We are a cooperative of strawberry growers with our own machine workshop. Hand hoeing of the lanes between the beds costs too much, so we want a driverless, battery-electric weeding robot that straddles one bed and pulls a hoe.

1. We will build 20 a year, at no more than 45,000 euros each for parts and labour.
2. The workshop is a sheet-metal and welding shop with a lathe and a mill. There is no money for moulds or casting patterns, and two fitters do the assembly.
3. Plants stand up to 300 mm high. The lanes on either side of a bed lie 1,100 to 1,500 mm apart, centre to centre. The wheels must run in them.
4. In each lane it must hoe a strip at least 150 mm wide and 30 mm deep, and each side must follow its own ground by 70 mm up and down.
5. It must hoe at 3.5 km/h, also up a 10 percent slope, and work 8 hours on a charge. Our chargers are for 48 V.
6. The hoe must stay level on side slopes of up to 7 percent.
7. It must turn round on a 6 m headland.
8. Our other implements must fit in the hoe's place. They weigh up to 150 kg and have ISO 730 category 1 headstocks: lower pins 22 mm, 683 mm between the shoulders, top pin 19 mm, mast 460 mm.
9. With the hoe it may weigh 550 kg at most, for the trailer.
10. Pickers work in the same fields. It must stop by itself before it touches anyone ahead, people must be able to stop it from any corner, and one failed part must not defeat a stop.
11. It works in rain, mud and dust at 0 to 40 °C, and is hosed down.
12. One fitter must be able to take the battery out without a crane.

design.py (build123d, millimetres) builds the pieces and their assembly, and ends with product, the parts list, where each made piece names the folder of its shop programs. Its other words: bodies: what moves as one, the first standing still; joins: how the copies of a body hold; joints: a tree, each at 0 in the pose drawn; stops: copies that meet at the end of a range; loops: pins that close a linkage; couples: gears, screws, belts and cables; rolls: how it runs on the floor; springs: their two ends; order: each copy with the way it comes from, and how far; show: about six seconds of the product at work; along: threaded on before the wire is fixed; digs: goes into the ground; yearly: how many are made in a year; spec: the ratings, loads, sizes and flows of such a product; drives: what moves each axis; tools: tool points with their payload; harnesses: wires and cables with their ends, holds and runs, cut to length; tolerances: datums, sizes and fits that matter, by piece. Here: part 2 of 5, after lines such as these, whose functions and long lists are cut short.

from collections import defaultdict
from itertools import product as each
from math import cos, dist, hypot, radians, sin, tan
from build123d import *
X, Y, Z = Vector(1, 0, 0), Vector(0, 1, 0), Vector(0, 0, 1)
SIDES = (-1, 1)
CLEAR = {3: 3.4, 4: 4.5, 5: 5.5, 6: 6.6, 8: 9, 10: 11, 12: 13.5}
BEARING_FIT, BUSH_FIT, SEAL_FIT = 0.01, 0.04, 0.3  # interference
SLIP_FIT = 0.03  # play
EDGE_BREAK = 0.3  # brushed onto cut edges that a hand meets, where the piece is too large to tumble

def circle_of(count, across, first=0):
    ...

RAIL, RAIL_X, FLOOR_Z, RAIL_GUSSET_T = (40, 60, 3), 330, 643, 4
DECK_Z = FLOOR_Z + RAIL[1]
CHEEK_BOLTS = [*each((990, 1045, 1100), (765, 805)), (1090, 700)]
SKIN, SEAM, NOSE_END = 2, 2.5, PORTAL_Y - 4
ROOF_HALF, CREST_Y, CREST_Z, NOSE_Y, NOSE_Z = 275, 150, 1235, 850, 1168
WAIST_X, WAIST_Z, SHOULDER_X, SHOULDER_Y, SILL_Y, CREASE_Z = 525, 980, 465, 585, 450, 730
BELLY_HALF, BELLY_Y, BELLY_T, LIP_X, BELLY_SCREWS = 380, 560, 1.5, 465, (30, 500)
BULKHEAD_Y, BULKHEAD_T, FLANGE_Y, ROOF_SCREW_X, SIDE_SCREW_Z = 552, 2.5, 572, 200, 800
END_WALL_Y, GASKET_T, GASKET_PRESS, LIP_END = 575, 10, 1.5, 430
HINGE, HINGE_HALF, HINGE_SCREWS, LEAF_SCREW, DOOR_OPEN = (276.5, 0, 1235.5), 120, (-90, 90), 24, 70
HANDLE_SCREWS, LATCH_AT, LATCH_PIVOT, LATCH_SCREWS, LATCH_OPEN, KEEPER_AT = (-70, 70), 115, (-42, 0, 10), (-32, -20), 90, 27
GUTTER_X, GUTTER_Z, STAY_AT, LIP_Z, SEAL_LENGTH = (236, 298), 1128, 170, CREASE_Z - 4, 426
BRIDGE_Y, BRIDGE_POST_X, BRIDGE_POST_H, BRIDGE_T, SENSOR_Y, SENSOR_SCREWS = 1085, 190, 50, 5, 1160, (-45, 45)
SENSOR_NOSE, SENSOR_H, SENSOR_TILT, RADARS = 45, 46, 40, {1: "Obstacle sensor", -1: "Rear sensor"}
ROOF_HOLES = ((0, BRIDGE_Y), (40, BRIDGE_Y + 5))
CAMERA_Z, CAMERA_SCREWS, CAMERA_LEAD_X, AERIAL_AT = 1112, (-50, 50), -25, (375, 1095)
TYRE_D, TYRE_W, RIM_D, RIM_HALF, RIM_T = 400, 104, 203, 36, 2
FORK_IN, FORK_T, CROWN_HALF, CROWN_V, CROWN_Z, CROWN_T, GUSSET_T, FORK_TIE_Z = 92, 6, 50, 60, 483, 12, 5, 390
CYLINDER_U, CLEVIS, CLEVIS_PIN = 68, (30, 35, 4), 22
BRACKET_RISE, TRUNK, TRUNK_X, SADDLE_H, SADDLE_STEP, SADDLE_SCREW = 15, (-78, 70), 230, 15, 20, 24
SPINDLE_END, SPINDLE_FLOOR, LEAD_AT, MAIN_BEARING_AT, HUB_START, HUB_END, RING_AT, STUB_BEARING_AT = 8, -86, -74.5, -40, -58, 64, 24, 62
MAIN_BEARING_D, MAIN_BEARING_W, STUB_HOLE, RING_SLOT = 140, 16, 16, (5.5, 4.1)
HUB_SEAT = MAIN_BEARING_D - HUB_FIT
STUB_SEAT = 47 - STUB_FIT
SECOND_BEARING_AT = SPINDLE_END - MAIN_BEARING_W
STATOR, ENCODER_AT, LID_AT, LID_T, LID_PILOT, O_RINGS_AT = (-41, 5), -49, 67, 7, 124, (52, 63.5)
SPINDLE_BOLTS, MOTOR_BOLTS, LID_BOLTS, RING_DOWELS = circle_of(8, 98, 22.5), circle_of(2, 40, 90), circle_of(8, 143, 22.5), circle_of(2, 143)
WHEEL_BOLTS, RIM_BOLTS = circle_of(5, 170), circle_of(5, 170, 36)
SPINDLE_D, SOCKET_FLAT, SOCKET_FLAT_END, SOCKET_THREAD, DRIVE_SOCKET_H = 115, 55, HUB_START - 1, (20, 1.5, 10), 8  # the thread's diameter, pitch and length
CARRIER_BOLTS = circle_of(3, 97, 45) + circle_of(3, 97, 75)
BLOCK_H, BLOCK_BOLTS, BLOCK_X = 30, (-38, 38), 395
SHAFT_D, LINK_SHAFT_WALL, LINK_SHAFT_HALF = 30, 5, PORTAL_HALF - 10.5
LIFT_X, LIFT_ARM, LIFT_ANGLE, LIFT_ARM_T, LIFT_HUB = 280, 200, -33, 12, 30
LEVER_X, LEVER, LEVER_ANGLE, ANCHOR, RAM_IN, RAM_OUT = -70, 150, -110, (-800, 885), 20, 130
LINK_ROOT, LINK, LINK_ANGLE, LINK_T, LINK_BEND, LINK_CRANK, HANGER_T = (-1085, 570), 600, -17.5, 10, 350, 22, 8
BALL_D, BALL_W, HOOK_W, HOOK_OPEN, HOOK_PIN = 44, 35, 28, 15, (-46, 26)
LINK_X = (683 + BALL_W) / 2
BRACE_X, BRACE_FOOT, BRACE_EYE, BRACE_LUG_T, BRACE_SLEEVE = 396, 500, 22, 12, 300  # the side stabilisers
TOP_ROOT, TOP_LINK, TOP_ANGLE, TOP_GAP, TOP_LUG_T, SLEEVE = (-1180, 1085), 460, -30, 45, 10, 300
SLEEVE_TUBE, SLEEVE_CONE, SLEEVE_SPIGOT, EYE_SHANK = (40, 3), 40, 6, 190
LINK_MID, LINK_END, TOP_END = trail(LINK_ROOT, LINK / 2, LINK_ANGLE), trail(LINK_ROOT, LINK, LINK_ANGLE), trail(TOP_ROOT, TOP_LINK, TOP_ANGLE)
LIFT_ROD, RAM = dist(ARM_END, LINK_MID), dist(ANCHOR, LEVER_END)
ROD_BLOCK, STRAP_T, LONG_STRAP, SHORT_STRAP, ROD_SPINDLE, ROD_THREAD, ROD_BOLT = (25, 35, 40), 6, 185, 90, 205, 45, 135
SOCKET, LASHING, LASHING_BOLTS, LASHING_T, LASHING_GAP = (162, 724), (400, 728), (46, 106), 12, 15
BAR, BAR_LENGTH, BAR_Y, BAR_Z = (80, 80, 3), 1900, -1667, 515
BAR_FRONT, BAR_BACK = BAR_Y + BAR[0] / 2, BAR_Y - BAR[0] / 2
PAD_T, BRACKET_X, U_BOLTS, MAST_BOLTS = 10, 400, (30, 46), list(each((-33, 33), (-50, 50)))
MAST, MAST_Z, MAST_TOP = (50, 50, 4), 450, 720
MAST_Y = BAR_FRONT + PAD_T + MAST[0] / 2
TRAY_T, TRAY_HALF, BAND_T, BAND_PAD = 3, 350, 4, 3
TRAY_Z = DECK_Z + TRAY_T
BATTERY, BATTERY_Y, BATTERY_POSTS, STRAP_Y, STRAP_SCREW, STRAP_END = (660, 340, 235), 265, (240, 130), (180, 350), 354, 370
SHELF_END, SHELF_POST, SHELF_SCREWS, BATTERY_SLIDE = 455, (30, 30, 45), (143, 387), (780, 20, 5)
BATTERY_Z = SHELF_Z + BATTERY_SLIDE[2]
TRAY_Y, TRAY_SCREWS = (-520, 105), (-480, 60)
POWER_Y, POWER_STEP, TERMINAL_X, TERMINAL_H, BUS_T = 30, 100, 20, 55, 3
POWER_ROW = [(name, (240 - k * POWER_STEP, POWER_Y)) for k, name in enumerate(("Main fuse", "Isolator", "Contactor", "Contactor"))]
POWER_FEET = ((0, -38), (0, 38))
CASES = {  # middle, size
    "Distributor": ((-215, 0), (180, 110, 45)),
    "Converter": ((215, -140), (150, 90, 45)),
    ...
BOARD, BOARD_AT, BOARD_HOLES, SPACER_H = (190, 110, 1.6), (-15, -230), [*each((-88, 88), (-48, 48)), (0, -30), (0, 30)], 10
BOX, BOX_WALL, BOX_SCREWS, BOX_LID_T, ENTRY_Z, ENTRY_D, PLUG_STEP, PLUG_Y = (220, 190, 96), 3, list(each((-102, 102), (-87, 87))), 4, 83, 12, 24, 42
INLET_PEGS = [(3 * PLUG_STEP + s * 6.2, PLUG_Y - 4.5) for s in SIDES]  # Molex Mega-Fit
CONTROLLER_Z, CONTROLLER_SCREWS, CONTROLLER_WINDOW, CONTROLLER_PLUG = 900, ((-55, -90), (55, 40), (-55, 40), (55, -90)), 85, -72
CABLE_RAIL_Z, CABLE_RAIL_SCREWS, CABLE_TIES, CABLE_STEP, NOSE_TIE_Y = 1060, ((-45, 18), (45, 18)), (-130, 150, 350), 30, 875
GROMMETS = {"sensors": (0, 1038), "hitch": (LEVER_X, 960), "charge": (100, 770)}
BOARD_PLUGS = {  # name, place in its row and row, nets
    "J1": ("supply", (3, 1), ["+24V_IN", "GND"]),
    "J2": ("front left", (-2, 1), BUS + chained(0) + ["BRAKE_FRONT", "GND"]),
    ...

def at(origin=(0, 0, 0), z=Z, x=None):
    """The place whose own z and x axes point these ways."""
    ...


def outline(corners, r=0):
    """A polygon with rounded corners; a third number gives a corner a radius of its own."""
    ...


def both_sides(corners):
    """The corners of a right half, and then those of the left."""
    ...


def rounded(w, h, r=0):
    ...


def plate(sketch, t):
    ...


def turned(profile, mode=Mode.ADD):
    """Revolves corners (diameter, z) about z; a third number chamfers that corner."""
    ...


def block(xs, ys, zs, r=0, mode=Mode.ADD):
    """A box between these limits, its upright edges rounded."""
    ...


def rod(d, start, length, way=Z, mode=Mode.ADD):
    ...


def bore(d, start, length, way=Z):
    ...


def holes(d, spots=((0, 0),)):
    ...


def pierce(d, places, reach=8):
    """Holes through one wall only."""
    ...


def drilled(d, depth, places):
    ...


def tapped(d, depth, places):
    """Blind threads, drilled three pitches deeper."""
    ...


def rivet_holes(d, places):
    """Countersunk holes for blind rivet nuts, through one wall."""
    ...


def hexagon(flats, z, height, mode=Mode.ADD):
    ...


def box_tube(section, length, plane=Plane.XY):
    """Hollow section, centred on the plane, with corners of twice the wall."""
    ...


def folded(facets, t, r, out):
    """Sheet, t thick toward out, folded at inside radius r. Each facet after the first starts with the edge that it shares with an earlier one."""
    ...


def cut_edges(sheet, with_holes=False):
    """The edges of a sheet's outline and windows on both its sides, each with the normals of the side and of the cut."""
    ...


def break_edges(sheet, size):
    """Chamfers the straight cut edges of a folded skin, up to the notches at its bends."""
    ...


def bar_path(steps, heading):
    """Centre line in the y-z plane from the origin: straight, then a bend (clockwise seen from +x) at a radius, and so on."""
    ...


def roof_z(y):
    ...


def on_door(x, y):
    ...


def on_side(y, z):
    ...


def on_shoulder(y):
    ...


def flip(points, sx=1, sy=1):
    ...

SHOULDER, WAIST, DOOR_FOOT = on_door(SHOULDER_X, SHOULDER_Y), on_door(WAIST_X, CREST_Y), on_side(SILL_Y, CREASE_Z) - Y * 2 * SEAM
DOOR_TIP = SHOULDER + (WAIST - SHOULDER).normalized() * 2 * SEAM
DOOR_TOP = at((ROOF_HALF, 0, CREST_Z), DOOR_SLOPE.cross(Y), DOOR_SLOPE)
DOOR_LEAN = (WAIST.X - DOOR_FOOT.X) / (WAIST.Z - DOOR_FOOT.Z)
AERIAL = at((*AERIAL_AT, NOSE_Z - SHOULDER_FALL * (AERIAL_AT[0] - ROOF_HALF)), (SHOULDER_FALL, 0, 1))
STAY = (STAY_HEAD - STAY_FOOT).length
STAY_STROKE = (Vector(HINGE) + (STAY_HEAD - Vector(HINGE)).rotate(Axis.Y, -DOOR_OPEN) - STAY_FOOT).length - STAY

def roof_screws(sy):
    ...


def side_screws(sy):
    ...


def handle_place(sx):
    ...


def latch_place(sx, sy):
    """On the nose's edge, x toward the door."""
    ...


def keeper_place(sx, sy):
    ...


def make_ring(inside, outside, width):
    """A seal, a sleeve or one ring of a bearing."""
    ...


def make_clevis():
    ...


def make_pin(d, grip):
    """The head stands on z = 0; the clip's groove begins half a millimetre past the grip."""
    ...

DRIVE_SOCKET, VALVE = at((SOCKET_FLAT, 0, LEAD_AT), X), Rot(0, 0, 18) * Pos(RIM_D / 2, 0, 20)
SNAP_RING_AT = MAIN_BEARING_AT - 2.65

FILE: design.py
def make_spindle():  # one set-up turns the seat of both main bearings and the carrier's pilot; the inner rings stand still under the load, so they slide on
    seat = 110 - SLIP_FIT
    with BuildPart() as p:
        turned([(0, -FORK_IN), (SPINDLE_D, -FORK_IN, 1), (SPINDLE_D, MAIN_BEARING_AT - 4), (SPINDLE_D - 1.5, MAIN_BEARING_AT), (seat, MAIN_BEARING_AT), (seat, SPINDLE_END, 1),
                (85, SPINDLE_END, 0.5), (85, SPINDLE_FLOOR), (0, SPINDLE_FLOOR)])
        holes(8)  # for towing, its plug comes out and an M5 screw draws the brake open
        tapped(8, 16, [at((*spot, -FORK_IN), -Z) for spot in SPINDLE_BOLTS])
        with Locations(*[at((*spot, -FORK_IN), -Z) for spot in MOTOR_BOLTS]):
            CounterSinkHole(CLEAR[5] / 2, 11.2 / 2, 20, 90)
        tapped(6, 14, [(*spot, SPINDLE_END) for spot in CARRIER_BOLTS])
        block((SOCKET_FLAT, SPINDLE_D), (-30, 30), (-FORK_IN, SOCKET_FLAT_END), mode=Mode.SUBTRACT)  # the socket's O-ring seals here
        pierce(SOCKET_THREAD[0], [DRIVE_SOCKET], 20)
    return p.part


def make_bearing_sleeve():
    return make_sleeve(110.2, 116, SECOND_BEARING_AT - MAIN_BEARING_AT - MAIN_BEARING_W)


def make_hub(seat=HUB_SEAT):  # runs on two 61822 in one seat, which alone centre the ring gear; warmed to 80 C to take them, and packed with grease round the reducer
    with BuildPart() as p:
        turned([(145, HUB_START, 0.5), (154, HUB_START, 1), (154, -14), (188, -14, 1), (188, -RIM_T, 1), (154, -RIM_T), (154, HUB_END, 1), (132, HUB_END, 1), (132, SPINDLE_END),
                (seat, SPINDLE_END), (seat, MAIN_BEARING_AT), (143, MAIN_BEARING_AT), (143, SNAP_RING_AT), (seat, SNAP_RING_AT), (seat, HUB_START + 12, 0.5), (145, HUB_START + 12)])
        holes(8, WHEEL_BOLTS)
        holes(12, RIM_BOLTS)
        tapped(5, 12, [(*spot, HUB_END) for spot in LID_BOLTS])
        drilled(4, 9, [(*spot, HUB_END) for spot in RING_DOWELS])
    return p.part


def make_hub_snap_ring():
    with BuildPart() as p:
        add(make_ring(133, 143, 2.5))
        block((0, 80), (-10, 10), (0, 3), mode=Mode.SUBTRACT)
    return p.part


def o_ring_groove(d, z):
    """Rising corners, for a cord of 2 in a bore of d."""
    return [(d - SLIP_FIT, z - 1.25), (d - 3.3, z - 1.25), (d - 3.3, z + 1.25), (d - SLIP_FIT, z + 1.25)]


def make_hub_cover():  # for a self-aligning 20204 and its seal
    pilot, seat = LID_PILOT - SLIP_FIT, STUB_SEAT
    with BuildPart() as p:
        turned([(41, 60), (pilot, 60, 0.5), *o_ring_groove(LID_PILOT, O_RINGS_AT[1]), (pilot, LID_AT), (154, LID_AT), (154, LID_AT + LID_T, 1), (64, LID_AT + LID_T),
                (64, 84, 1), (seat, 84, 0.5), (seat, STUB_BEARING_AT), (41, STUB_BEARING_AT)])
        holes(CLEAR[5], LID_BOLTS)
    return p.part


def make_o_ring(d):
    with BuildPart() as p:
        Torus(d / 2 - 0.83, 1)
    return p.part


def make_stub_axle():
    """It suits the welded fork: it slides 2 mm each way and tilts in its bearing, floats 2 mm in the leg's hole, and is clamped last, where the hub puts it"""
    seat, collar = 20 - SLIP_FIT, STUB_BEARING_AT + 16
    with BuildPart() as p:
        turned([(12, STUB_BEARING_AT), (seat, STUB_BEARING_AT, 0.5), (seat, collar), (28, collar, 0.5), (28, FORK_IN, 1), (12, FORK_IN)])
    return p.part


def make_drive_stator():
    back, front = STATOR
    with BuildPart() as p:
        turned([(10, front), (84.9, front), (84.9, back, 1), (52, back), (52, front - 6), (10, front - 6)])
    return p.part


def make_drive_encoder():
    with BuildPart() as p:
        turned([(10, STATOR[0]), (56, STATOR[0]), (56, ENCODER_AT), (10, ENCODER_AT)])
    return p.part


def make_drive_brake():  # the motor's tails lie in the ring of room round it
    with BuildPart() as p:
        turned([(0, ENCODER_AT - 8), (46, ENCODER_AT - 8), (46, ENCODER_AT), (56, ENCODER_AT), (56, SPINDLE_FLOOR, 1), (10, SPINDLE_FLOOR), (10, SPINDLE_FLOOR + 5), (0, SPINDLE_FLOOR + 5)])
        tapped(5, 12, [at((*spot, SPINDLE_FLOOR), -Z) for spot in (*MOTOR_BOLTS, (0, 0))])
    return p.part


def make_drive_socket():  # M23; its shell is screwed in over the tails, and the insert then soldered on and clipped in
    d, _, length = SOCKET_THREAD
    with BuildPart() as p:
        hexagon(25, 0, 4)
        bore(23.8, (0, 0, 0), 1.2)
        turned([(0, -length), (d, -length, 0.5), (d, 4), (23, 4), (23, DRIVE_SOCKET_H), (0, DRIVE_SOCKET_H)])
    return p.part


def make_socket_o_ring():  # 20 x 1.5, in the socket's shoulder
    with BuildPart() as p:
        with Locations((0, 0, 0.6)):
            Torus(10.7, 0.75)
    return p.part


def make_drive_rotor():  # brake disc, magnets and shaft
    disc, back, front = ENCODER_AT - 2, STATOR[0] + 0.2, STATOR[1] - 6.2
    with BuildPart() as p:
        turned([(0, disc - 4), (44, disc - 4), (44, disc), (9.9, disc), (9.9, back), (51, back), (51, front), (9.9, front), (9.9, 26, 0.5), (0, 26)])
        block((4, 6), (-5, 5), (12, 27), mode=Mode.SUBTRACT)
    return p.part


def make_hub_sun():
    with BuildPart() as p:
        turned([(0, 14), (16, 14), (16, 46.5), (18, 46.5), (18, 57), (0, 57)])
        bore(9.92, (0, 0, 14), 12.5)
        block((4, 6), (-4, 4), (14, 27))
    return p.part


def make_hub_carrier():  # with both stages' planets at their pitch circles
    with BuildPart() as p:
        turned([(0, STATOR[1] + 0.2), (85 - SLIP_FIT, STATOR[1] + 0.2, 0.5), (85 - SLIP_FIT, SPINDLE_END), (116, SPINDLE_END), (116, 16), (80, 16), (80, 23), (0, 23)])
        rod(23, (0, 0, 23), 20)
        rod(80, (0, 0, 43), 3)
        for x, y in circle_of(3, 70.4):
            rod(12, (x, y, 23), 25)
            rod(46, (x, y, 24.5), 18)
        for x, y in circle_of(3, 67.6):
            rod(49, (x, y, 47), 10)
        holes(16.1)
        pierce(CLEAR[6], [(*spot, 12) for spot in CARRIER_BOLTS])
    return p.part


def make_hub_ring():  # its pilot alone centres it: the hub's dowels stand in radial slots of its flange, which the cover's screws clamp
    pilot = 132 - SLIP_FIT
    with BuildPart() as p:
        turned([(117, RING_AT), (pilot, RING_AT, 1), *o_ring_groove(132, O_RINGS_AT[0]), (pilot, HUB_END), (154, HUB_END), (154, LID_AT), (LID_PILOT, LID_AT, 1), (LID_PILOT, 59.5),
                (0, 59.5), (0, 57.3), (117, 57.3)])
        holes(CLEAR[5], LID_BOLTS)
        with BuildSketch(Plane.XY.offset(HUB_END)), Locations(*RING_DOWELS):
            SlotOverall(*RING_SLOT)
        extrude(amount=LID_AT - HUB_END, mode=Mode.SUBTRACT)
    return p.part


def make_dowel(d, length):
    with BuildPart() as p:
        turned([(0, 0), (d + BEARING_FIT, 0, 0.4), (d + BEARING_FIT, length, 0.4), (0, length)])
    return p.part


def make_rim():  # one half of a split rim
    r, w, t = RIM_D / 2, RIM_HALF, RIM_T
    lip, knee = t * sin(radians(45)), t * tan(radians(22.5))
    with BuildPart() as p:
        revolve(Plane.XZ * outline([(77.1, 0), (r, 0, 3 * t), (r, w, 2 * t), (r + 7.5, w, 3 * t), (r + 12, w + 4.5), (r + 12 - lip, w + 4.5 + lip),
                                    (r + 7.5 - knee, w + t, 2 * t), (r - t, w + t, 3 * t), (r - t, t, 2 * t), (77.1, t)]), Axis.Z)
        holes(CLEAR[8], WHEEL_BOLTS)
        holes(CLEAR[6], RIM_BOLTS)
        pierce(8, [VALVE * at(z=X)], 4)
    return p.part


def make_tyre_valve():
    with BuildPart() as p:
        rod(8.1, (0.3, 0, 0), 16, -X)
        rod(7.5, (-11, 0, 0), 24)
    return p.part


def make_tyre():
    r, w, bead, lugs = TYRE_D / 2, TYRE_W / 2, RIM_D / 2, 16

    def section(half):
        return Plane.XZ * outline([*half, *[(c[0], -c[1], *c[2:]) for c in reversed(half)]])

    with BuildPart() as p:
        for side in SIDES:
            with PolarLocations(r - 14, lugs, 90 * side / lugs):
                with Locations(Pos(0, 0, side * 27) * Rot(side * 35, 0, 0)):
                    Box(40, 18, 76)
        revolve(section([(150, w), (r - 4, w, 14), (r, 15, 60)]), Axis.Z, mode=Mode.INTERSECT)
        revolve(section([(bead, RIM_HALF, 2 * RIM_T), (bead + 12, RIM_HALF), (145, w + 3, 40), (r - 12, w - 5, 24), (r - 9, 10)]), Axis.Z)
        revolve(section([(bead + 1.5, 27), (bead + 14, 27), (145, w - 6, 30), (r - 20, w - 14, 18)]), Axis.Z, mode=Mode.SUBTRACT)
    return p.part


# Hood

def make_roof(brushed=True):
    x, end, notch = ROOF_HALF, NOSE_Y - 0.2, ROOF_HALF - 4.5
    crest = [(x, -CREST_Y), (x, -HINGE_HALF - 1), (notch, -HINGE_HALF - 1), (notch, HINGE_HALF + 1), (x, HINGE_HALF + 1), (x, CREST_Y)]
    slope = [(-x, CREST_Y, CREST_Z), (x, CREST_Y, CREST_Z), (x, end, roof_z(end)), (-x, end, roof_z(end))]
    with BuildPart() as p:
        folded([both_sides([(*c, CREST_Z) for c in crest]), *[flip(slope, 1, sy) for sy in SIDES]], SKIN, 3, Z)
        pierce(CLEAR[6], [*roof_screws(-1), *roof_screws(1), *[(sx * (x - LEAF_SCREW), y, CREST_Z) for sx, y in each(SIDES, HINGE_SCREWS)]])  # wide, to set the seams
        if brushed:
            break_edges(p.part, EDGE_BREAK)
    return p.part


def make_stringer():  # carries the roof and its doors, and drains their seam past the bulkheads
    (inner, outer), y, z = GUTTER_X, BULKHEAD_Y + 48, GUTTER_Z
    web = [(inner, *c) for c in both_sides([(y, z), (y, roof_z(y)), (CREST_Y, CREST_Z)])]
    floor = [(inner, -y, z), (inner, y, z), (outer, y, z), (outer, -y, z)]
    lip = [(outer, -y, z), (outer, y, z), (outer, y, z + 16), (outer, -y, z + 16)]
    with BuildPart() as p:
        folded([web, floor, lip], SKIN, 3, -X)
    return p.part


def make_nose(brushed=True):
    ridge = [(ROOF_HALF, NOSE_Y, NOSE_Z), (ROOF_HALF, NOSE_END, NOSE_Z)]
    slope = [*ridge, on_shoulder(NOSE_END), SHOULDER]
    side = [SHOULDER, on_shoulder(NOSE_END), on_shoulder(NOSE_END) - Z * 14, on_shoulder(940) - Z * 14, on_side(735, 890), on_side(620, CREASE_Z), on_side(SILL_Y, CREASE_Z)]
    with BuildPart() as p:
        folded([both_sides(ridge), *[flip(facet, sx) for facet in (slope, side) for sx in SIDES]], SKIN, 3, Z)
        pierce(14, [(sx * BRIDGE_POST_X, BRIDGE_Y, NOSE_Z) for sx in SIDES])
        pierce(18, [(*spot, NOSE_Z) for spot in ROOF_HOLES])
        pierce(CLEAR[6], side_screws(1))
        pierce(CLEAR[4], [latch_place(sx, 1) * Pos(x, 0) for sx, x in each(SIDES, LATCH_SCREWS)])
        if brushed:
            break_edges(p.part, EDGE_BREAK)
    return p.part


def make_rear_nose(brushed=True):
    with BuildPart() as p:
        add(make_nose(brushed))
        pierce(CLEAR[10], [AERIAL])
    return p.part


def make_door_top(brushed=True):
    x, y = ROOF_HALF + SEAM, HINGE_HALF + 1
    edge, notch = on_door(x, CREST_Y), on_door(ROOF_HALF + 6, CREST_Y)
    half = [WAIST, edge, (edge.X, y, edge.Z), (notch.X, y, notch.Z)]
    wing = [edge, WAIST, DOOR_TIP, on_door(x, NOSE_Y - 9)]
    with BuildPart() as p:
        folded([half + flip(half, 1, -1)[::-1], *[flip(wing, 1, sy) for sy in SIDES]], SKIN, 3, Z)
        pierce(CLEAR[5], [DOOR_TOP * Pos(LEAF_SCREW, y) for y in HINGE_SCREWS])
        if brushed:
            break_edges(p.part, EDGE_BREAK)
    return p.part


def make_door_side_right(brushed=True):
    with BuildPart() as p:
        folded([[WAIST, DOOR_FOOT, *flip([DOOR_FOOT, WAIST], 1, -1)], *[flip([WAIST, DOOR_FOOT, DOOR_TIP], 1, sy) for sy in SIDES]], SKIN, 3, X)
        pierce(CLEAR[5], [handle_place(1) * Pos(s, 0) for s in HANDLE_SCREWS])
        pierce(CLEAR[4], [keeper_place(1, sy) for sy in SIDES])
        if brushed:
            break_edges(p.part, EDGE_BREAK)
    return p.part


def make_door_side_left(brushed=True):
    return mirror(make_door_side_right(brushed), Plane.YZ)


def make_handle():
    with BuildPart() as p:
        extrude(Plane.XZ * outline(both_sides([(60, 20, 8), (60, 0), (85, 0), (80, 30, 12)])), 10, both=True)
        tapped(5, 12, [at((s, 0, 0), -Z) for s in HANDLE_SCREWS])
    return p.part


def make_latch_base():
    x, _, z = LATCH_PIVOT
    with BuildPart() as p:
        block((x - 9, -13), (-9, 9), (0, z - 4), 3)
        for s in SIDES:
            block((x - 4, x + 4), sorted((s * 5, s * 9)), (0, z + 4))
        rod(3, (x, -9, z), 18, Y)
        holes(4, [(u, 0) for u in LATCH_SCREWS])
    return p.part


def make_latch_lever():  # with its over-centre link and adjustable hook as one
    x, _, z = LATCH_PIVOT
    hook = KEEPER_AT + 6
    with BuildPart() as p:
        extrude(Plane.XZ * outline([(x - 4, z + 6), (x - 4, z - 3.5, 3.4), (x + 3, z - 3.5), (x + 10, z + 2), (x + 10, z + 6)]), 4.9, both=True)
        extrude(Plane.XZ * outline([(x + 8, z + 6), (x + 8, z + 2), (-17, z + 2), (-17, z - 4), (-14, z - 4), (-14, z + 2), (hook, z + 2), (hook, z - 3), (hook + 4, z - 3), (hook + 4, z + 6, 3)]), 9, both=True)
        bore(3.1, (x, -5, z), 10, Y)
    return p.part


def make_latch_keeper():
    with BuildPart() as p:
        turned([(4, 0), (12, 0), (12, 9.5, 0.5), (4, 9.5)])
    return p.part


def make_door_clevis():
    return make_clevis()


def stay_eye(z):
    rod(20, (0, -10.5, z), 21, Y)
    pierce(10, [at((0, 0, z), Y)], 12)


def make_stay_tube():
    with BuildPart() as p:
        rod(16, (0, 0, 0), STAY - 60)
        bore(12, (0, 0, 95), STAY_STROKE + 15)
        bore(8, (0, 0, 95), STAY)
        stay_eye(0)
    return p.part


def make_stay_rod():
    with BuildPart() as p:
        turned([(0, 100), (11.9, 100), (11.9, 110), (7.9, 110), (7.9, STAY), (0, STAY)])
        stay_eye(STAY)
    return p.part


def make_hinge_leaf():
    x, z = ROOF_HALF - HINGE[0], CREST_Z - HINGE[2]
    with BuildPart() as p:
        block((-36, -5.5), (-HINGE_HALF, HINGE_HALF), (z - 5, z))
        rod(5.9, (0, -HINGE_HALF, 0), 2 * HINGE_HALF, Y)
        for s in SIDES:
            rod(10, (0, s * 70, 0), HINGE_HALF - 70, Y * s)
            block((-6, -1), sorted((s * 70, s * HINGE_HALF)), (z - 4, z))
        holes(5, [(x - LEAF_SCREW, y) for y in HINGE_SCREWS])
    return p.part


def make_hinge_flap():
    slope = Pos(-Vector(HINGE)) * DOOR_TOP
    with BuildPart() as p:
        extrude(slope * outline([(1, -69.8), (7, -69.8), (7, -HINGE_HALF), (36, -HINGE_HALF), (36, HINGE_HALF), (7, HINGE_HALF), (7, 69.8), (1, 69.8)]), -5)
        rod(10, (0, -69.8, 0), 139.6, Y)
        bore(6, (0, -70, 0), 140, Y)
        pierce(5, [slope * Pos(LEAF_SCREW, y) for y in HINGE_SCREWS])
    return p.part


def make_belly(brushed=True):
    """The front or the rear half."""
    y, z, edge = 0.5, LIP_Z, LIP_X + 22 * DOOR_LEAN
    low = [(BELLY_HALF, y, FLOOR_Z), (BELLY_HALF, BELLY_Y, FLOOR_Z)]
    skirt = [*low, (LIP_X, 615, z), (LIP_X, y, z)]
    lip = [(LIP_X, y, z), (LIP_X, LIP_END, z), (edge, LIP_END, z + 22), (edge, y, z + 22)]
    x = RAIL_X - RAIL[0] / 2 - 4
    wall = [(-x, END_WALL_Y, FLOOR_Z), (x, END_WALL_Y, FLOOR_Z), (x, END_WALL_Y, DECK_Z - 4), (-x, END_WALL_Y, DECK_Z - 4)]  # shuts the bay between the rails
    with BuildPart() as p:
        folded([both_sides([*low, (x, BELLY_Y, FLOOR_Z), wall[1]]), *[flip(facet, sx) for facet in (skirt, lip) for sx in SIDES], wall], BELLY_T, 3, -Z)
        pierce(CLEAR[6], [(sx * RAIL_X, y, FLOOR_Z) for sx, y in each(SIDES, BELLY_SCREWS)])
        if brushed:
            break_edges(p.part, EDGE_BREAK)
    return p.part


def make_door_seal():  # 9 thick, drawn as squeezed to 6.5
    lip, door = LIP_X + BELLY_T * hypot(1, DOOR_LEAN) + (CREASE_Z - LIP_Z) * DOOR_LEAN, DOOR_FOOT.X
    with BuildPart() as p:
        extrude(Plane.XZ * outline([(x + z * DOOR_LEAN, CREASE_Z + z) for x, z in ((lip, 2), (door, 2), (door, 12), (lip, 12))]), SEAL_LENGTH / 2, both=True)
    return p.part


def make_end_seal():  # round the belly's end wall, against the rails and the bulkhead; 20 wide, drawn as squeezed
    x, z = RAIL_X - RAIL[0] / 2 + 1, DECK_Z + 1
    with BuildPart() as p:
        extrude(outline(both_sides([(x - 15, z - 15), (x - 15, FLOOR_Z + 3), (x, FLOOR_Z + 3), (x, z)])), 9)
    return p.part


def make_seam_seal():  # inside the nose's edge; the door shuts on its bead of 6.5, drawn as squeezed
    with BuildPart() as p:
        extrude(Plane.XZ * outline([(-13, 0), (-13, -3), (16, -3), (16, 2), (6, 1.2), (4, 0)]), LATCH_AT - 20, both=True)
    return p.part


SILL_SEAL = (LIP_END + 2, BULKHEAD_Y - GASKET_T)


def make_sill_seal():  # between the nose's foot and the belly; 16 thick, drawn as squeezed
    half = (SILL_SEAL[1] - SILL_SEAL[0]) / 2
    with BuildPart() as p:
        block((-8, 8), (-half, half), (-12, 0))
    return p.part


def make_bulkhead_seal():
    """In (x, z). It laps the bulkhead's edge and presses on door, nose and belly"""
    press, gutter, rail = GASKET_PRESS, GUTTER_X[1] + SKIN, RAIL_X + RAIL[0] / 2
    side, floor = on_side(BULKHEAD_Y, 0).X + press, FLOOR_Z - 1.3
    top, tip = (on_door(x, BULKHEAD_Y) + Z * press for x in (gutter, side + 2))
    with BuildPart() as p:
        plate(outline([(rail, floor), (BELLY_HALF, floor), (side, LIP_Z + 2), (side, 935), (tip.X, tip.Z), (top.X, top.Z),
                       (gutter, GUTTER_Z - 8), (side - 28, 980), (side - 28, 750), (side - 50, DECK_Z + 22), (rail, DECK_Z + 22)]), GASKET_T)
    return p.part


def make_gutter_plug():
    """In (x, z), with a drain at its foot"""
    (inner, outer), z, top = GUTTER_X, GUTTER_Z, roof_z(BULKHEAD_Y) + GASKET_PRESS
    with BuildPart() as p:
        plate(outline([(inner, z, 3), (inner + 20, z), (inner + 20, z + 5), (outer - 20, z + 5), (outer - 20, z), (outer, z, 3),
                       (outer, on_door(outer, BULKHEAD_Y).Z + GASKET_PRESS), (ROOF_HALF, top), (inner, top)]), GASKET_T)
    return p.part


BULKHEAD_NUTS = [*roof_screws(1), *side_screws(1), *[at((x, BULKHEAD_Y, CABLE_RAIL_Z + z), -Y) for x, z in CABLE_RAIL_SCREWS]]


def make_bulkhead(brushed=True):
    y, far, x = BULKHEAD_Y, FLANGE_Y + 14, on_side(BULKHEAD_Y, 0).X
    low, high = SIDE_SCREW_Z - 35, SIDE_SCREW_Z + 35
    inner, outer, seat = GUTTER_X[0] - 5, GUTTER_X[1] + 5, GUTTER_Z - SKIN
    wall = both_sides([(TRAY_HALF + 70, y, DECK_Z), (x, y, 750), (x, y, 990), (outer, y, seat + 30), (outer, y, seat), (inner, y, seat), (inner, y, roof_z(y))])
    foot = [(-TRAY_HALF, y, DECK_Z), (TRAY_HALF, y, DECK_Z), (TRAY_HALF, far, DECK_Z), (-TRAY_HALF, far, DECK_Z)]
    top = [(-inner, y, roof_z(y)), (inner, y, roof_z(y)), (inner, far, roof_z(far)), (-inner, far, roof_z(far))]
    tab = [on_side(y, low), on_side(y, high), on_side(far, high), on_side(far, low)]
    with BuildPart() as p:
        folded([wall, foot, top, *[flip(tab, sx) for sx in SIDES]], BULKHEAD_T, 4, Y)
        rivet_holes(5, BULKHEAD_NUTS)
        pierce(CLEAR[6], [(sx * RAIL_X, FLANGE_Y, DECK_Z) for sx in SIDES])
        with BuildSketch(Plane.XZ.offset(-y)):
            with Locations(*[(sx * TRUNK_X, CONTROLLER_Z) for sx in SIDES]):
                with Locations(*CONTROLLER_SCREWS):
                    Circle(CLEAR[5] / 2)
                with Locations((0, CONTROLLER_WINDOW)):
                    RectangleRounded(102, 38, 6)
            with Locations(*[(-gx, gz) for gx, gz in GROMMETS.values()]):
                Circle(12.5)
        extrude(amount=BULKHEAD_T, both=True, mode=Mode.SUBTRACT)
        if brushed:
            break_edges(p.part, EDGE_BREAK)
    return p.part

def make_cable_rail():
    x, y = 85, BULKHEAD_Y
    flange = [(-70, y, 0), (70, y, 0), (70, y, 30), (-70, y, 30)]
    lip = [(x, 12 - y, 0), (x, y - 12, 0), (x, y - 12, 16), (x, 12 - y, 16)]
    with BuildPart() as p:
        folded([both_sides([(x, -y, 0), (x, y, 0)]), *[flip(lip, s) for s in SIDES], *[flip(flange, 1, s) for s in SIDES]], SKIN, 3, Z)
        pierce(CLEAR[5], [at((u, s * y, z), Y) for s, (u, z) in each(SIDES, CABLE_RAIL_SCREWS)])
        holes(8, [(k * CABLE_STEP + s * 8, v) for k, s, v in each(range(-2, 3), SIDES, CABLE_TIES)])
    return p.part


def make_tie_mount():
    with BuildPart() as p:
        block((-14, 14), (-14, 14), (0, 2), 3)
        block((-4, 4), (-7, 7), (2, 7))
        block((-4, 4), (-4, 4), (2, 5), mode=Mode.SUBTRACT)
    return p.part


def make_bridge(brushed=True):
    with BuildPart() as p:
        plate(outline(both_sides([(BRIDGE_POST_X + 25, -28), (BRIDGE_POST_X + 25, 28), (65, 28), (65, 122)]), 6), BRIDGE_T)
        holes(CLEAR[8], [(sx * BRIDGE_POST_X, 0) for sx in SIDES])
        holes(CLEAR[5], [(x, SENSOR_Y - BRIDGE_Y) for x in SENSOR_SCREWS])
        holes(16.5)
        if brushed:
            chamfer(list(cut_edges(p.part)), EDGE_BREAK)
    return p.part


def make_bridge_post():
    with BuildPart() as p:
        Box(30, 30, BRIDGE_POST_H)
        holes(CLEAR[8])
    return p.part


def make_antenna():
    with BuildPart() as p:
        turned([(0, -16), (16, -16), (16, 0), (56, 0), (56, 8), (90, 12), (90, 18), (70, 22), (66, 36), (48, 44), (0, 46)])
    return p.part


def radar_case():
    """Returns the middle of its leaning face."""
    foot = SENSOR_NOSE - SENSOR_H * tan(radians(SENSOR_TILT))
    extrude(Plane.YZ * outline([(-35, 0), (SENSOR_NOSE, 0), (foot, -SENSOR_H), (-35, -SENSOR_H)], 2), 62, both=True)
    tapped(5, 13, [(x, 0) for x in SENSOR_SCREWS])
    return Vector(0, (SENSOR_NOSE + foot) / 2, -SENSOR_H / 2)


def make_obstacle_sensor():  # the front radar sees from straight down to 10 degrees up, and so both wheel lanes from just ahead of the tyres; the bumper is taught as background
    with BuildPart() as p:
        with Locations(at(radar_case(), Y.rotate(Axis.X, -SENSOR_TILT), X)):
            Box(110, 44, 2, mode=Mode.SUBTRACT)
    return p.part


def make_rear_sensor():  # its window stands upright: the flat fan passes over the hoe at every height of the hitch, and finds whoever stands at it
    with BuildPart() as p:
        face = radar_case()
        block((-55, 55), (face.Y - 10, SENSOR_NOSE), (-SENSOR_H, face.Z + 12), mode=Mode.SUBTRACT)
    return p.part


def make_row_camera():
    with BuildPart() as p:
        block((-65, 65), (-38, 38), (0, 40), 10)
        block((-42, 42), (-17, 17), (34, 40), 6, Mode.SUBTRACT)
        tapped(5, 10, [at((x, 0, 0), -Z) for x in CAMERA_SCREWS])
    return p.part


def make_camera_window():
    with BuildPart() as p:
        block((-42, 42), (-17, 17), (34, 37), 6)
        for s in SIDES:
            rod(20, (s * 24, 0, 37), 2)
    return p.part


# Electrics

def tray(xs, ys, *more):
    (a, b), (near, far) = xs, ys
    folded([[(b, near, 0), (b, far, 0), (a, far, 0), (a, near, 0)], *[[(a, y, 0), (b, y, 0), (b, y, 36), (a, y, 36)] for y in ys], *more], TRAY_T, 5, -Z)


STRAP_NUTS = [(sx * STRAP_SCREW, y - BATTERY_Y) for sx, y in each(SIDES, STRAP_Y)]


def make_battery_tray():  # a slideway from the right door's sill, between two lips, to an end stop
    stop, half = -STRAP_END - 6, BATTERY[1] / 2 + 2
    with BuildPart() as p:
        tray((stop, SHELF_END), (-half, half), [(stop, 20 - half, 0), (stop, half - 20, 0), (stop, half - 20, 20), (stop, 20 - half, 20)])
        for sx in SIDES:
            block(sorted((sx * 15, sx * 300)), (-105, 105), (-TRAY_T, 0), 20, Mode.SUBTRACT)
        holes(CLEAR[6], [(sx * RAIL_X, y - BATTERY_Y) for sx, y in each(SIDES, SHELF_SCREWS)])
        rivet_holes(6, STRAP_NUTS)
    return p.part


def make_tray_post():
    with BuildPart() as p:
        Box(*SHELF_POST)
        holes(CLEAR[6])
    return p.part


def make_battery_slide():  # its outer end is bevelled for the entering battery
    with BuildPart() as p:
        extrude(rounded(*BATTERY_SLIDE[:2]), BATTERY_SLIDE[2])
        chamfer(p.edges().group_by(Axis.X)[-1].sort_by(Axis.Z)[-1], 4)
    return p.part


def case_feet(name):
    return [(0, s * (CASES[name][1][1] / 2 + 8)) for s in SIDES]


TRAY_FEET = [(x + u, y + v) for _, (x, y) in POWER_ROW for u, v in POWER_FEET] + [(x + u, y + v) for name, ((x, y), _) in CASES.items() for u, v in case_feet(name)]


def make_electrics_tray():
    with BuildPart() as p:
        tray((-TRAY_HALF, TRAY_HALF), TRAY_Y)
        holes(CLEAR[6], [(sx * RAIL_X, y) for sx, y in each(SIDES, TRAY_SCREWS)])
        for ys in ((-460, -345), (-185, -85)):
            block((-300, -140), ys, (-TRAY_T, 0), 20, Mode.SUBTRACT)
        rivet_holes(5, TRAY_FEET)
        holes(3, [(BOARD_AT[0] + x, BOARD_AT[1] + y) for x, y in BOARD_HOLES])
    return p.part


def make_battery_strap():
    x, h = BATTERY[0] / 2 + 1, BATTERY_SLIDE[2] + BATTERY[2] + BAND_PAD
    leg = [(x, -15, h), (x, 15, h), (x, 15, 0), (x, -15, 0)]
    foot = [(x, -15, 0), (x, 15, 0), (STRAP_END, 15, 0), (STRAP_END, -15, 0)]
    with BuildPart() as p:
        folded([both_sides(leg[:2]), *[flip(facet, sx) for facet in (leg, foot) for sx in SIDES]], BAND_T, 5, Z)
        holes(CLEAR[6], [(sx * STRAP_SCREW, 0) for sx in SIDES])
    return p.part


def make_strap_pad():  # 5 thick, drawn as squeezed
    with BuildPart() as p:
        extrude(rounded(BATTERY[0] - 40, 30), BAND_PAD)
    return p.part


def make_battery():
    with BuildPart() as p:
        Box(*BATTERY, align=(Align.CENTER, Align.CENTER, Align.MIN))
        fillet(p.edges(), 8)
        for s in SIDES:  # recessed grips
            block(sorted((s * (BATTERY[0] / 2 - 25), s * BATTERY[0])), (-60, 60), (170, 205), mode=Mode.SUBTRACT)
            block(sorted((s * (BATTERY[0] / 2 - 25), s * (BATTERY[0] / 2 - 6))), (-60, 60), (205, 222), mode=Mode.SUBTRACT)
    return p.part


def make_battery_terminal():
    with BuildPart() as p:
        turned([(0, -12), (20, -12), (20, 0), (8, 0), (8, 14, 0.5), (0, 14)])
    return p.part


def switchgear(height):
    """A base with two feet and two M8 terminals."""
    block((-14, 14), (-46, 46), (0, 5), 6)
    block((-34, 34), (-28, 28), (0, height), 8)
    for s in SIDES:
        rod(18, (s * TERMINAL_X, 0, 0), TERMINAL_H)
    tapped(8, 12, [(s * TERMINAL_X, 0, TERMINAL_H) for s in SIDES])
    holes(CLEAR[5], POWER_FEET)


def make_main_fuse():
    with BuildPart() as p:
        switchgear(30)
        block((-12, 12), (-8, 8), (38, 50))
        rod(8, (TERMINAL_X, 0, 0), TERMINAL_H + 14)
    return p.part


def make_isolator():
    with BuildPart() as p:
        switchgear(45)
        rod(12, (0, -20, 45), 35)
        block((-22, 22), (-25, -15), (80, 96), 4)
    return p.part


def make_branch_fuse():  # on the isolator's side
    with BuildPart() as p:
        block((12, 26), (-48, -28), (14, 42))
    return p.part


def make_contactor():
    with BuildPart() as p:
        switchgear(48)
        block((-2, 2), (-14, 24), (48, 68))
    return p.part


BUS_LINK = (POWER_STEP - 2 * TERMINAL_X + 24, 24)


def make_bus_link():
    with BuildPart() as p:
        plate(rounded(*BUS_LINK, 4), BUS_T)
        holes(CLEAR[8], [(s * (POWER_STEP / 2 - TERMINAL_X), 0) for s in SIDES])
    return p.part


def make_link_cover():  # its soft lips snap over a bus link and its screws
    (x, y), wall, under = (size / 2 + 0.2 for size in BUS_LINK), 1.6, -BUS_T / 2
    with BuildPart() as p:
        block((-x - wall, x + wall), (-y - wall, y + wall), (-6, 6.1 + wall), 4 + wall)
        block((-x, x), (-y, y), (-6, 6.1), 4, Mode.SUBTRACT)
        for s in SIDES:
            extrude(Plane.YZ * outline([(s * y, under), (s * (y - 2.5), under), (s * (y - 2.5), under - 2), (s * y, under - 4.5)]), 36, both=True)
    return p.part


def make_case(name, fins=0):
    w, d, h = CASES[name][1]
    with BuildPart() as p:
        block((-w / 2, w / 2), (-d / 2, d / 2), (0, h), 6)
        block((-20, 20), (-d / 2 - 16, d / 2 + 16), (0, 5), 6)
        holes(CLEAR[5], case_feet(name))
        if fins:
            with Locations((0, 0, h)), GridLocations(10, 0, fins, 1):
                Box(5, d - 60, 16, mode=Mode.SUBTRACT)
    return p.part


PLUS_TERMINAL = (POWER_ROW[-1][1][0] - POWER_STEP + TERMINAL_X - CASES["Distributor"][0][0], POWER_Y)
MINUS_TERMINAL, LUG_T, LUG_D, LUG_LENGTH = (-70, 35), 3, 12.5, 42
BATTERY_STUDS = [(Vector(s * BATTERY_POSTS[0], BATTERY_POSTS[1], BATTERY_Z + BATTERY[2] + 12), Vector(*unit, TRAY_Z + TERMINAL_H) + Vector(terminal))
                 for s, unit, terminal in ((1, POWER_ROW[0][1], (TERMINAL_X, 0)), (-1, CASES["Distributor"][0], MINUS_TERMINAL))]


def make_cable_lug():  # DIN 46235, its barrel along x
    with BuildPart() as p:
        block((-9, 18), (-8, 8), (0, LUG_T), 6)
        rod(LUG_D, (14, 0, LUG_D / 2 + 0.5), LUG_LENGTH - 14, X)
        holes(8.4)
    return p.part


def make_lug_boot():
    axis = LUG_D / 2 + 0.5
    with BuildPart() as p:
        block((-12.5, 21), (-12.5, 12.5), (-4, 17), 10)
        rod(LUG_D + 5, (0, 0, axis), LUG_LENGTH, X)
        block((-10.5, 19), (-10.5, 10.5), (-4, 15), 8, Mode.SUBTRACT)
        bore(LUG_D, (0, 0, axis), LUG_LENGTH, X)
        block((0, LUG_LENGTH), (0.7 - LUG_D / 2, LUG_D / 2 - 0.7), (-4, axis), mode=Mode.SUBTRACT)
    return p.part


def make_distributor():
    with BuildPart() as p:
        add(make_case("Distributor"))
        for spot in (PLUS_TERMINAL, MINUS_TERMINAL):
            rod(18, (*spot, 0), TERMINAL_H)
        rod(8, (*MINUS_TERMINAL, 0), TERMINAL_H + 14)
        tapped(8, 12, [(*PLUS_TERMINAL, TERMINAL_H)])
    return p.part


def make_controller():
    """Its back lies on the bulkhead at z = 0, y up"""
    with BuildPart() as p:
        block((-75, 75), (-110, 110), (0, 30), 10)
        with Locations((0, 32, 37)), GridLocations(14, 0, 10, 1):
            Box(4, 140, 16)
        block((-42, 42), (CONTROLLER_PLUG - 26, CONTROLLER_PLUG + 26), (30, 45), 5)
        block((-50, 50), (CONTROLLER_WINDOW - 18, CONTROLLER_WINDOW + 18), (-10, 0), 6)
        tapped(5, 10, [at(spot, -Z) for spot in CONTROLLER_SCREWS])
    return p.part


def make_safety_board():
    with BuildPart() as p:
        extrude(rounded(*BOARD[:2]), BOARD[2])
        holes(3.2, BOARD_HOLES)
        holes(3, INLET_PEGS)
    return p.part


def make_board_spacer():
    with BuildPart() as p:
        hexagon(5.5, 0, SPACER_H)
        rod(3, (0, 0, -6), 6)
        bore(3, (0, 0, SPACER_H), 7, -Z)
    return p.part


def box_entry(ref):
    """On the inner face of the wall that is next to this plug."""
    k, row = BOARD_PLUGS[ref][1]
    return at((k * PLUG_STEP, row * (BOX[1] / 2 - BOX_WALL), ENTRY_Z), Y * row)


def make_board_box():
    with BuildPart() as p:
        extrude(rounded(*BOX[:2], 8), BOX[2])
        offset(amount=-BOX_WALL, openings=p.faces().sort_by(Axis.Z)[-1])
        for spot in BOX_SCREWS:
            rod(12, (*spot, 0), BOX[2])
        tapped(4, 10, [(*spot, BOX[2]) for spot in BOX_SCREWS])
        holes(CLEAR[3], BOARD_HOLES)
        pierce(ENTRY_D, [box_entry(ref) for ref in BOARD_PLUGS])
    return p.part


def make_box_lid():  # with its foamed-in gasket as one
    with BuildPart() as p:
        extrude(rounded(*BOX[:2], 8), BOX_LID_T)
        holes(CLEAR[4], BOX_SCREWS)
    return p.part


def make_charge_socket():
    with BuildPart() as p:
        turned([(0, -28), (25, -28), (25, 0), (38, 0), (38, 4), (33, 4), (33, 18, 2), (0, 18)])
    return p.part


def make_radio_aerial():
    with BuildPart() as p:
        turned([(0, -10), (10, -10), (10, 0), (24, 0), (22, 8), (10, 14), (7, 100, 2), (0, 100)])
    return p.part


def make_panel_unit(height):
    """A button or sounder for a 22.3 hole."""
    with BuildPart() as p:
        turned([(0, -32), (22, -32, 1), (22, 0), (32, 0), (32, 6, 1), (24, 6), (24, height, 2), (0, height)])
    return p.part


def make_panel_nut():
    with BuildPart() as p:
        hexagon(27, 0, 5)
        holes(22)
    return p.part


def make_socket_nut():
    with BuildPart() as p:
        hexagon(32, 0, 6)
        holes(25)
    return p.part


# Hitch

LIFT_HUB_X = LIFT_X - (LIFT_ARM_T + LIFT_HUB) / 2


def make_rockshaft(brushed=True):  # straightened after welding; its journals are masked from the powder
    with BuildPart() as p:
        Cylinder(SHAFT_D / 2, 2 * BLOCK_X + 38)
        if brushed:
            chamfer(p.edges().filter_by(GeomType.CIRCLE), EDGE_BREAK)
    return p.part


def make_pillow_block():
    """Stands on z = 0, its bore along y."""
    with BuildPart() as p:
        extrude(Plane.XZ * outline(both_sides([(52, 0), (52, 12, 2), (24, 12, 2), (24, BLOCK_H + 24, 23)])), 15, both=True)
        pierce(SHAFT_D + 0.15, [at((0, 0, BLOCK_H), Y)], 20)
        holes(CLEAR[10], [(x, 0) for x in BLOCK_BOLTS])
    return p.part


def split_block(half):
    with BuildPart() as p:
        extrude(Plane.XZ * outline(both_sides(half)), 15, both=True)
        pierce(SHAFT_D + 0.15, [at((0, 0, BLOCK_H), Y)], 20)
        holes(CLEAR[10], [(x, 0) for x in BLOCK_BOLTS])
    return p.part


def make_split_block():
    return split_block([(50, 0), (50, BLOCK_H)])


def make_split_cap():
    return split_block([(50, BLOCK_H), (50, BLOCK_H + 12, 2), (27, BLOCK_H + 12, 2), (15, BLOCK_H + 24, 16)])


def make_ram_lever():
    with BuildPart() as p:
        plate(outline([(-27, -29, 26), (LEVER + 17, -16, 15), (LEVER + 17, 16, 15), (-27, 29, 26)]), 12)
        holes(30.3)
        holes(16, [(LEVER, 0)])
    return p.part


def make_lift_arm():
    with BuildPart() as p:
        plate(outline([(-28, -28, 26), (85, -38, 120), (LIFT_ARM + 21, -19, 18), (LIFT_ARM + 21, 23, 18), (85, 12, 120), (-28, 33, 24)]), LIFT_ARM_T)
        holes(30.4)
        holes(25.2, [(LIFT_ARM, 0)])
    return p.part


def make_lift_hub():
    return make_sleeve(SHAFT_D + 0.2, 45, LIFT_HUB)


def make_sleeve(d, outside, length):
    with BuildPart() as p:
        turned([(d, -length / 2, 0.5), (outside, -length / 2, 0.5), (outside, length / 2, 0.5), (d, length / 2, 0.5)])
    return p.part


def make_eye_boss():
    return make_sleeve(16, 25, ROD_BLOCK[0] - 1)


def make_hitch_cylinder():
    """Along z from its rear eye"""
    with BuildPart() as p:
        extrude(Plane.YZ * outline(both_sides([(17, -17, 16), (17, 30)])), 18.5, both=True)
        block((-4.5, 4.5), (-20, 20), (-20, 26), mode=Mode.SUBTRACT)
        block((-36, 36), (-28, 108), (30, 85), 26)
        rod(68, (0, 72, 85), 125)
        rod(52, (0, 0, 85), 165)
        bore(40, (0, 0, 70 - RAM_IN), 15 + RAM_IN + RAM_OUT)
        bore(30, (0, 0, 150), 140)
        pierce(16, [at(z=X)], 20)
    return p.part


def make_hitch_ram():
    with BuildPart() as p:
        turned([(0, 70), (39.9, 70), (39.9, 85), (29.9, 85), (29.9, RAM - 40), (0, RAM - 40)])
        extrude(Plane.YZ * outline(both_sides([(16, RAM - 47), (16, RAM + 16, 15)])), 18.5, both=True)
        block((-6.5, 6.5), (-20, 20), (RAM - 39, RAM + 20), mode=Mode.SUBTRACT)
        pierce(16, [at((0, 0, RAM), X)], 20)
    return p.part


ROD_GRIP = ROD_BLOCK[0] + 2 * STRAP_T


def make_rod_pin():
    return make_pin(16, ROD_GRIP)


def make_hanger():
    y, z = -LINK_ROOT[0], LINK_ROOT[1]
    with BuildPart() as p:
        plate(outline([(972, 825), (972, 745), (y - 38, 690, 40), (y - 28, z - 30, 24), (y + 28, z - 30, 24), (y + 40, 745), (y + 40, 825)], 6), HANGER_T)
        holes(CLEAR[10], CHEEK_BOLTS)
        holes(25, [(y, z)])
    return p.part


def make_link_shaft():
    with BuildPart() as p:
        Cylinder(SHAFT_D / 2, 2 * LINK_SHAFT_HALF)
        holes(SHAFT_D - 2 * LINK_SHAFT_WALL)
    return p.part


def make_link_journal():
    with BuildPart() as p:
        turned([(0, 21), (19.92, 21, 1), (19.92, 8), (SHAFT_D, 8, 0.5), (SHAFT_D, 0), (19.8, 0), (19.8, -30, 1), (0, -30)])
    return p.part


BUTT_Z = LINK_X - LIFT_X - HOOK_W / 4
BUTT_X = LINK_BEND + BUTT_Z / tan(radians(LINK_CRANK))


def make_lower_link(brushed=True):
    """Along x from its shaft; the far end is set outward, toward +z, and butts on its hook."""
    stations = [(-28, 0), (LINK_BEND, 0), (BUTT_X, BUTT_Z)]
    under = [(0, -1), (tan(radians(LINK_CRANK / 2)), -1), (sin(radians(LINK_CRANK)), -cos(radians(LINK_CRANK)))]
    face = [(x + u * LINK_T / 2, z + w * LINK_T / 2) for (x, z), (u, w) in zip(stations, under)]
    with BuildPart() as p:
        folded([[(a, -29, i), (a, 29, i), (b, 29, j), (b, -29, j)] for (a, i), (b, j) in zip(face, face[1:])], LINK_T, 25, Z)
        fillet(p.edges().filter_by(Axis.Z).group_by(Axis.X)[0], 27)
        holes(30.3)
        holes(25.2, [(LINK / 2, 0)])
        if brushed:
            chamfer(list(cut_edges(p.part)), EDGE_BREAK)
    return p.part


# A stabiliser's eyes, as (along the links, outward). With link and shaft it makes a triangle that swings as one.
CRANK_OUT = Y.rotate(Axis.Z, LINK_CRANK)
BRACE_EYES = (Vector(SHAFT_D / 2 + BRACE_EYE, BRACE_X), Vector(BRACE_FOOT, LIFT_X + (BRACE_FOOT - LINK_BEND) * tan(radians(LINK_CRANK))) + CRANK_OUT * (LINK_T / 2 + BRACE_EYE))


def make_stabiliser_lug():
    """About its eye; its foot lies toward -y."""
    with BuildPart() as p:
        plate(outline(both_sides([(16, -BRACE_EYE), (13, 14, 12)])), BRACE_LUG_T)
        holes(10)
    return p.part


def make_stabiliser_sleeve():  # a turnbuckle; the two are set against each other, which takes the play out of their pins
    half = [(19, BRACE_SLEEVE / 2 - 25), (16, BRACE_SLEEVE / 2 - 25), (16, BRACE_SLEEVE / 2), (25, BRACE_SLEEVE / 2, 1.5)]
    with BuildPart() as p:
        turned([*half, *[(c[0], -c[1], *c[2:]) for c in reversed(half)]])
        pierce(8, [at(z=X)], 15)
    return p.part


def make_stabiliser_fork():
    """Its pin lies along x, its shank toward +z."""
    gap = BRACE_LUG_T / 2 + 0.5
    with BuildPart() as p:
        extrude(Plane.YZ * outline(both_sides([(12, -12, 11), (12, 32, 3)])), CLEVIS[0] / 2, both=True)
        block((-gap, gap), (-15, 15), (-15, 22), mode=Mode.SUBTRACT)
        turned([(0, 30), (16, 30), (16, 115, 1), (0, 115)])
        pierce(10, [at(z=X)], 20)
    return p.part


def make_link_hook():
    """ISO 11001-3 category 1, about its ball, y up"""
    butt = BUTT_X - LINK
    with BuildPart() as p:
        plate(outline([(butt - 5, -29), (-48, -29, 20), (-25, -44, 25), (44, -44, 42), (44, 16, 6), (0, 16), (0, 36), (butt - 5, 36)]), HOOK_W)
        for s in SIDES:
            split(bisect_by=Plane((butt, 0, -s * HOOK_W / 4), z_dir=(1, 0, s * tan(radians(LINK_CRANK)))))
        r = BALL_D / 2 + 0.15
        revolve(outline([(0, -r), (r, -r, r - 0.1), (r, 40), (0, 40)]), Axis.Y, mode=Mode.SUBTRACT)
        block((HOOK_PIN[0] - HOOK_OPEN - 8, 0), (HOOK_PIN[1] - 5.1, HOOK_PIN[1] + 5.1), (-5.1, 5.1), mode=Mode.SUBTRACT)
        with BuildSketch(), Locations((HOOK_PIN[0] - HOOK_OPEN / 2, HOOK_PIN[1])):
            SlotCenterToCenter(HOOK_OPEN, 6.1)
        extrude(amount=HOOK_W, both=True, mode=Mode.SUBTRACT)
    return p.part


def make_hook_latch():  # the entering ball pushes it back against its spring
    x, y = HOOK_PIN
    with BuildPart() as p:
        plate(outline([(x - 6, y - 5), (-8, y - 5), (-8, y - 4), (-21, y + 5), (x - 6, y + 5)]), 10)
        rod(6, (x, y, -24), 48)
    return p.part


def make_hitch_ball():  # ISO 730 category 1
    with BuildPart() as p:
        Sphere(BALL_D / 2)
        Box(BALL_D + 2, BALL_D + 2, BALL_W, mode=Mode.INTERSECT)
        holes(22.4)
    return p.part


def make_rod_strap(length, bolts=()):
    half = ROD_BLOCK[1] / 2
    with BuildPart() as p:
        plate(outline([(-20, -half, 16), (length - 6, -half, 2), (length - 6, half, 2), (-20, half, 16)]), STRAP_T)
        holes(16)
        for x in bolts:
            holes(CLEAR[8], [(x, 0)])
    return p.part


def make_long_strap():
    return make_rod_strap(LONG_STRAP, [ROD_BOLT])


def make_short_strap():
    return make_rod_strap(SHORT_STRAP)


def make_rod_block():
    with BuildPart() as p:
        Box(*ROD_BLOCK)
        holes(16)
    return p.part


def make_left_hand_block():
    return make_rod_block()


def make_rod_spindle():  # a turnbuckle: its +z end is cut left-handed, and a bar through its middle turns it
    half = [(0, ROD_SPINDLE / 2), (16, ROD_SPINDLE / 2, 1.5), (16, ROD_THREAD), (13, ROD_THREAD), (13, ROD_THREAD - 5), (20, ROD_THREAD - 5, 0.5)]
    with BuildPart() as p:
        turned([*half, *[(c[0], -c[1], *c[2:]) for c in reversed(half)]])
        pierce(8, [at(z=X)], 12)
    return p.part


def make_top_sleeve():  # a turnbuckle, from 400 to 610 between its pins
    d, wall = SLEEVE_TUBE
    with BuildPart() as p:
        Cylinder(d / 2, SLEEVE - 2 * SLEEVE_CONE)
        holes(d - 2 * wall)
        pierce(10, [at(z=X)], 25)
    return p.part


def make_sleeve_end():
    d, wall = SLEEVE_TUBE
    spigot = d - 2 * wall - 0.2
    with BuildPart() as p:
        turned([(20, -SLEEVE_SPIGOT), (spigot, -SLEEVE_SPIGOT, 1), (spigot, 0), (d, 0), (d, 12), (30, SLEEVE_CONE), (20, SLEEVE_CONE)])
    return p.part


def make_left_hand_end():
    return make_sleeve_end()


def make_tommy_bar():
    with BuildPart() as p:
        rod(10, (0, 0, -25), 165)
    return p.part


def make_top_eye():
    """Ball eye of category 1, its bore along x and its shank toward +z."""
    with BuildPart() as p:
        rod(50, (-12, 0, 0), 24, X)
        chamfer(p.edges().filter_by(GeomType.CIRCLE), 4)
        rod(30, (-22, 0, 0), 44, X)
        turned([(0, 15), (20, 15), (20, EYE_SHANK, 1.5), (0, EYE_SHANK)])
        pierce(19.3, [at(z=X)], 25)
    return p.part


TOP_GRIP = TOP_GAP + 2 * TOP_LUG_T


def make_top_pin():
    end = -TOP_GRIP - 16
    with BuildPart() as p:
        turned([(0, 6), (26, 6, 1), (26, 0), (19, 0), (19, end, 2), (0, end)])
        pierce(6, [at((0, 0, end + 10), X)], 15)
    return p.part


def make_linch_pin():
    """Along z through a pin that lies along x."""
    with BuildPart() as p:
        turned([(0, 11), (5.8, 11), (5.8, -22, 1), (0, -22)])
        block((-4, 14), (-5, 5), (11, 21), 3)
        with Locations(at((12, 0, 0), X)):
            Torus(17, 1.5)
    return p.part


def make_lashing_eye():
    """About its ring. It stands on spacers, so that a hook passes behind it, beside the frame's cheek. The right one"""
    with BuildPart() as p:
        plate(outline(both_sides([(34, -34, 33), (34, 15, 30), (20, 34, 15), (20, LASHING_BOLTS[0] + 10, 20), (14, LASHING_BOLTS[1] + 16, 8)])), LASHING_T)
        holes(40)
        holes(CLEAR[10], [(0, y) for y in LASHING_BOLTS])
    return p.part


# Toolbar and headstock

def make_toolbar():
    with BuildPart() as p:
        box_tube(BAR, BAR_LENGTH, Plane.YZ)
    return p.part


def make_bar_plug():  # without the ribs that grip the tube
    inside = BAR[0] - 2 * BAR[2]
    with BuildPart() as p:
        extrude(rounded(*BAR[:2], 2 * BAR[2]), 4)
        extrude(rounded(inside, inside, BAR[2]), -18)
        extrude(rounded(inside - 6, inside - 6, 2), -18, mode=Mode.SUBTRACT)
    return p.part


def make_mast_pad():
    with BuildPart() as p:
        plate(rounded(94, 156, 6), PAD_T)
        holes(10, MAST_BOLTS)
    return p.part


def make_mast_clamp():
    with BuildPart() as p:
        plate(rounded(94, 156, 6), PAD_T)
        holes(CLEAR[10], MAST_BOLTS)
    return p.part


def make_mast():
    with BuildPart() as p:
        box_tube(MAST, MAST_TOP - MAST_Z)
    return p.part


def make_mast_cap():
    with BuildPart() as p:
        plate(rounded(84, 80, 6), PAD_T)
    return p.part


def make_mast_cheek():
    y, z = MAST_Y - TOP_END[0], MAST_TOP + PAD_T - TOP_END[1]
    with BuildPart() as p:
        plate(outline([(y - 34, z), (y + 34, z), (28, 30, 22), (-40, 30, 22)]), TOP_LUG_T)
        holes(19.5)
    return p.part


def make_hitch_pad():
    with BuildPart() as p:
        plate(rounded(96, 130, 8), PAD_T)
        holes(CLEAR[12], [(i * U_BOLTS[0], j * U_BOLTS[1]) for i, j in each(SIDES, SIDES)])
    return p.part


def make_hitch_cheek():
    y, z = BAR_FRONT + PAD_T - LINK_END[0], BAR_Z - LINK_END[1]
    with BuildPart() as p:
        plate(outline([(y, z + 58), (y + 36, z + 40, 10), (y + 44, 30, 30), (20, -32, 25), (-32, -32, 28), (-32, 40, 25), (y, z - 68)]), 12)
        holes(20.2)
    return p.part


PIN_COLLAR = BRACKET_X - 6 - LINK_X - BALL_W / 2 - 0.5


def make_hitch_pin():
    """The collar stands on z = 0, the welded end below it."""
    end = PIN_COLLAR + BALL_W + 16
    with BuildPart() as p:
        turned([(0, -20), (20, -20, 1), (20, 0), (35, 0), (35, PIN_COLLAR, 1), (22, PIN_COLLAR), (22, end, 2), (0, end)])
        pierce(6, [at((0, 0, end - 10), X)], 15)
    return p.part


def make_u_bolt():
    """Round the toolbar, from the tip of its upper leg."""
    with BuildPart() as p:
        with BuildSketch(Plane.XZ):
            Circle(6)
        sweep(path=bar_path([(104, -90, 12), (2 * U_BOLTS[1] - 24, -90, 12), (104, 0, 0)], -Y))
    return p.part


# Hoe unit

def about(origin, points):
    return [(p[0] - origin[0], p[1] - origin[1]) for p in points]
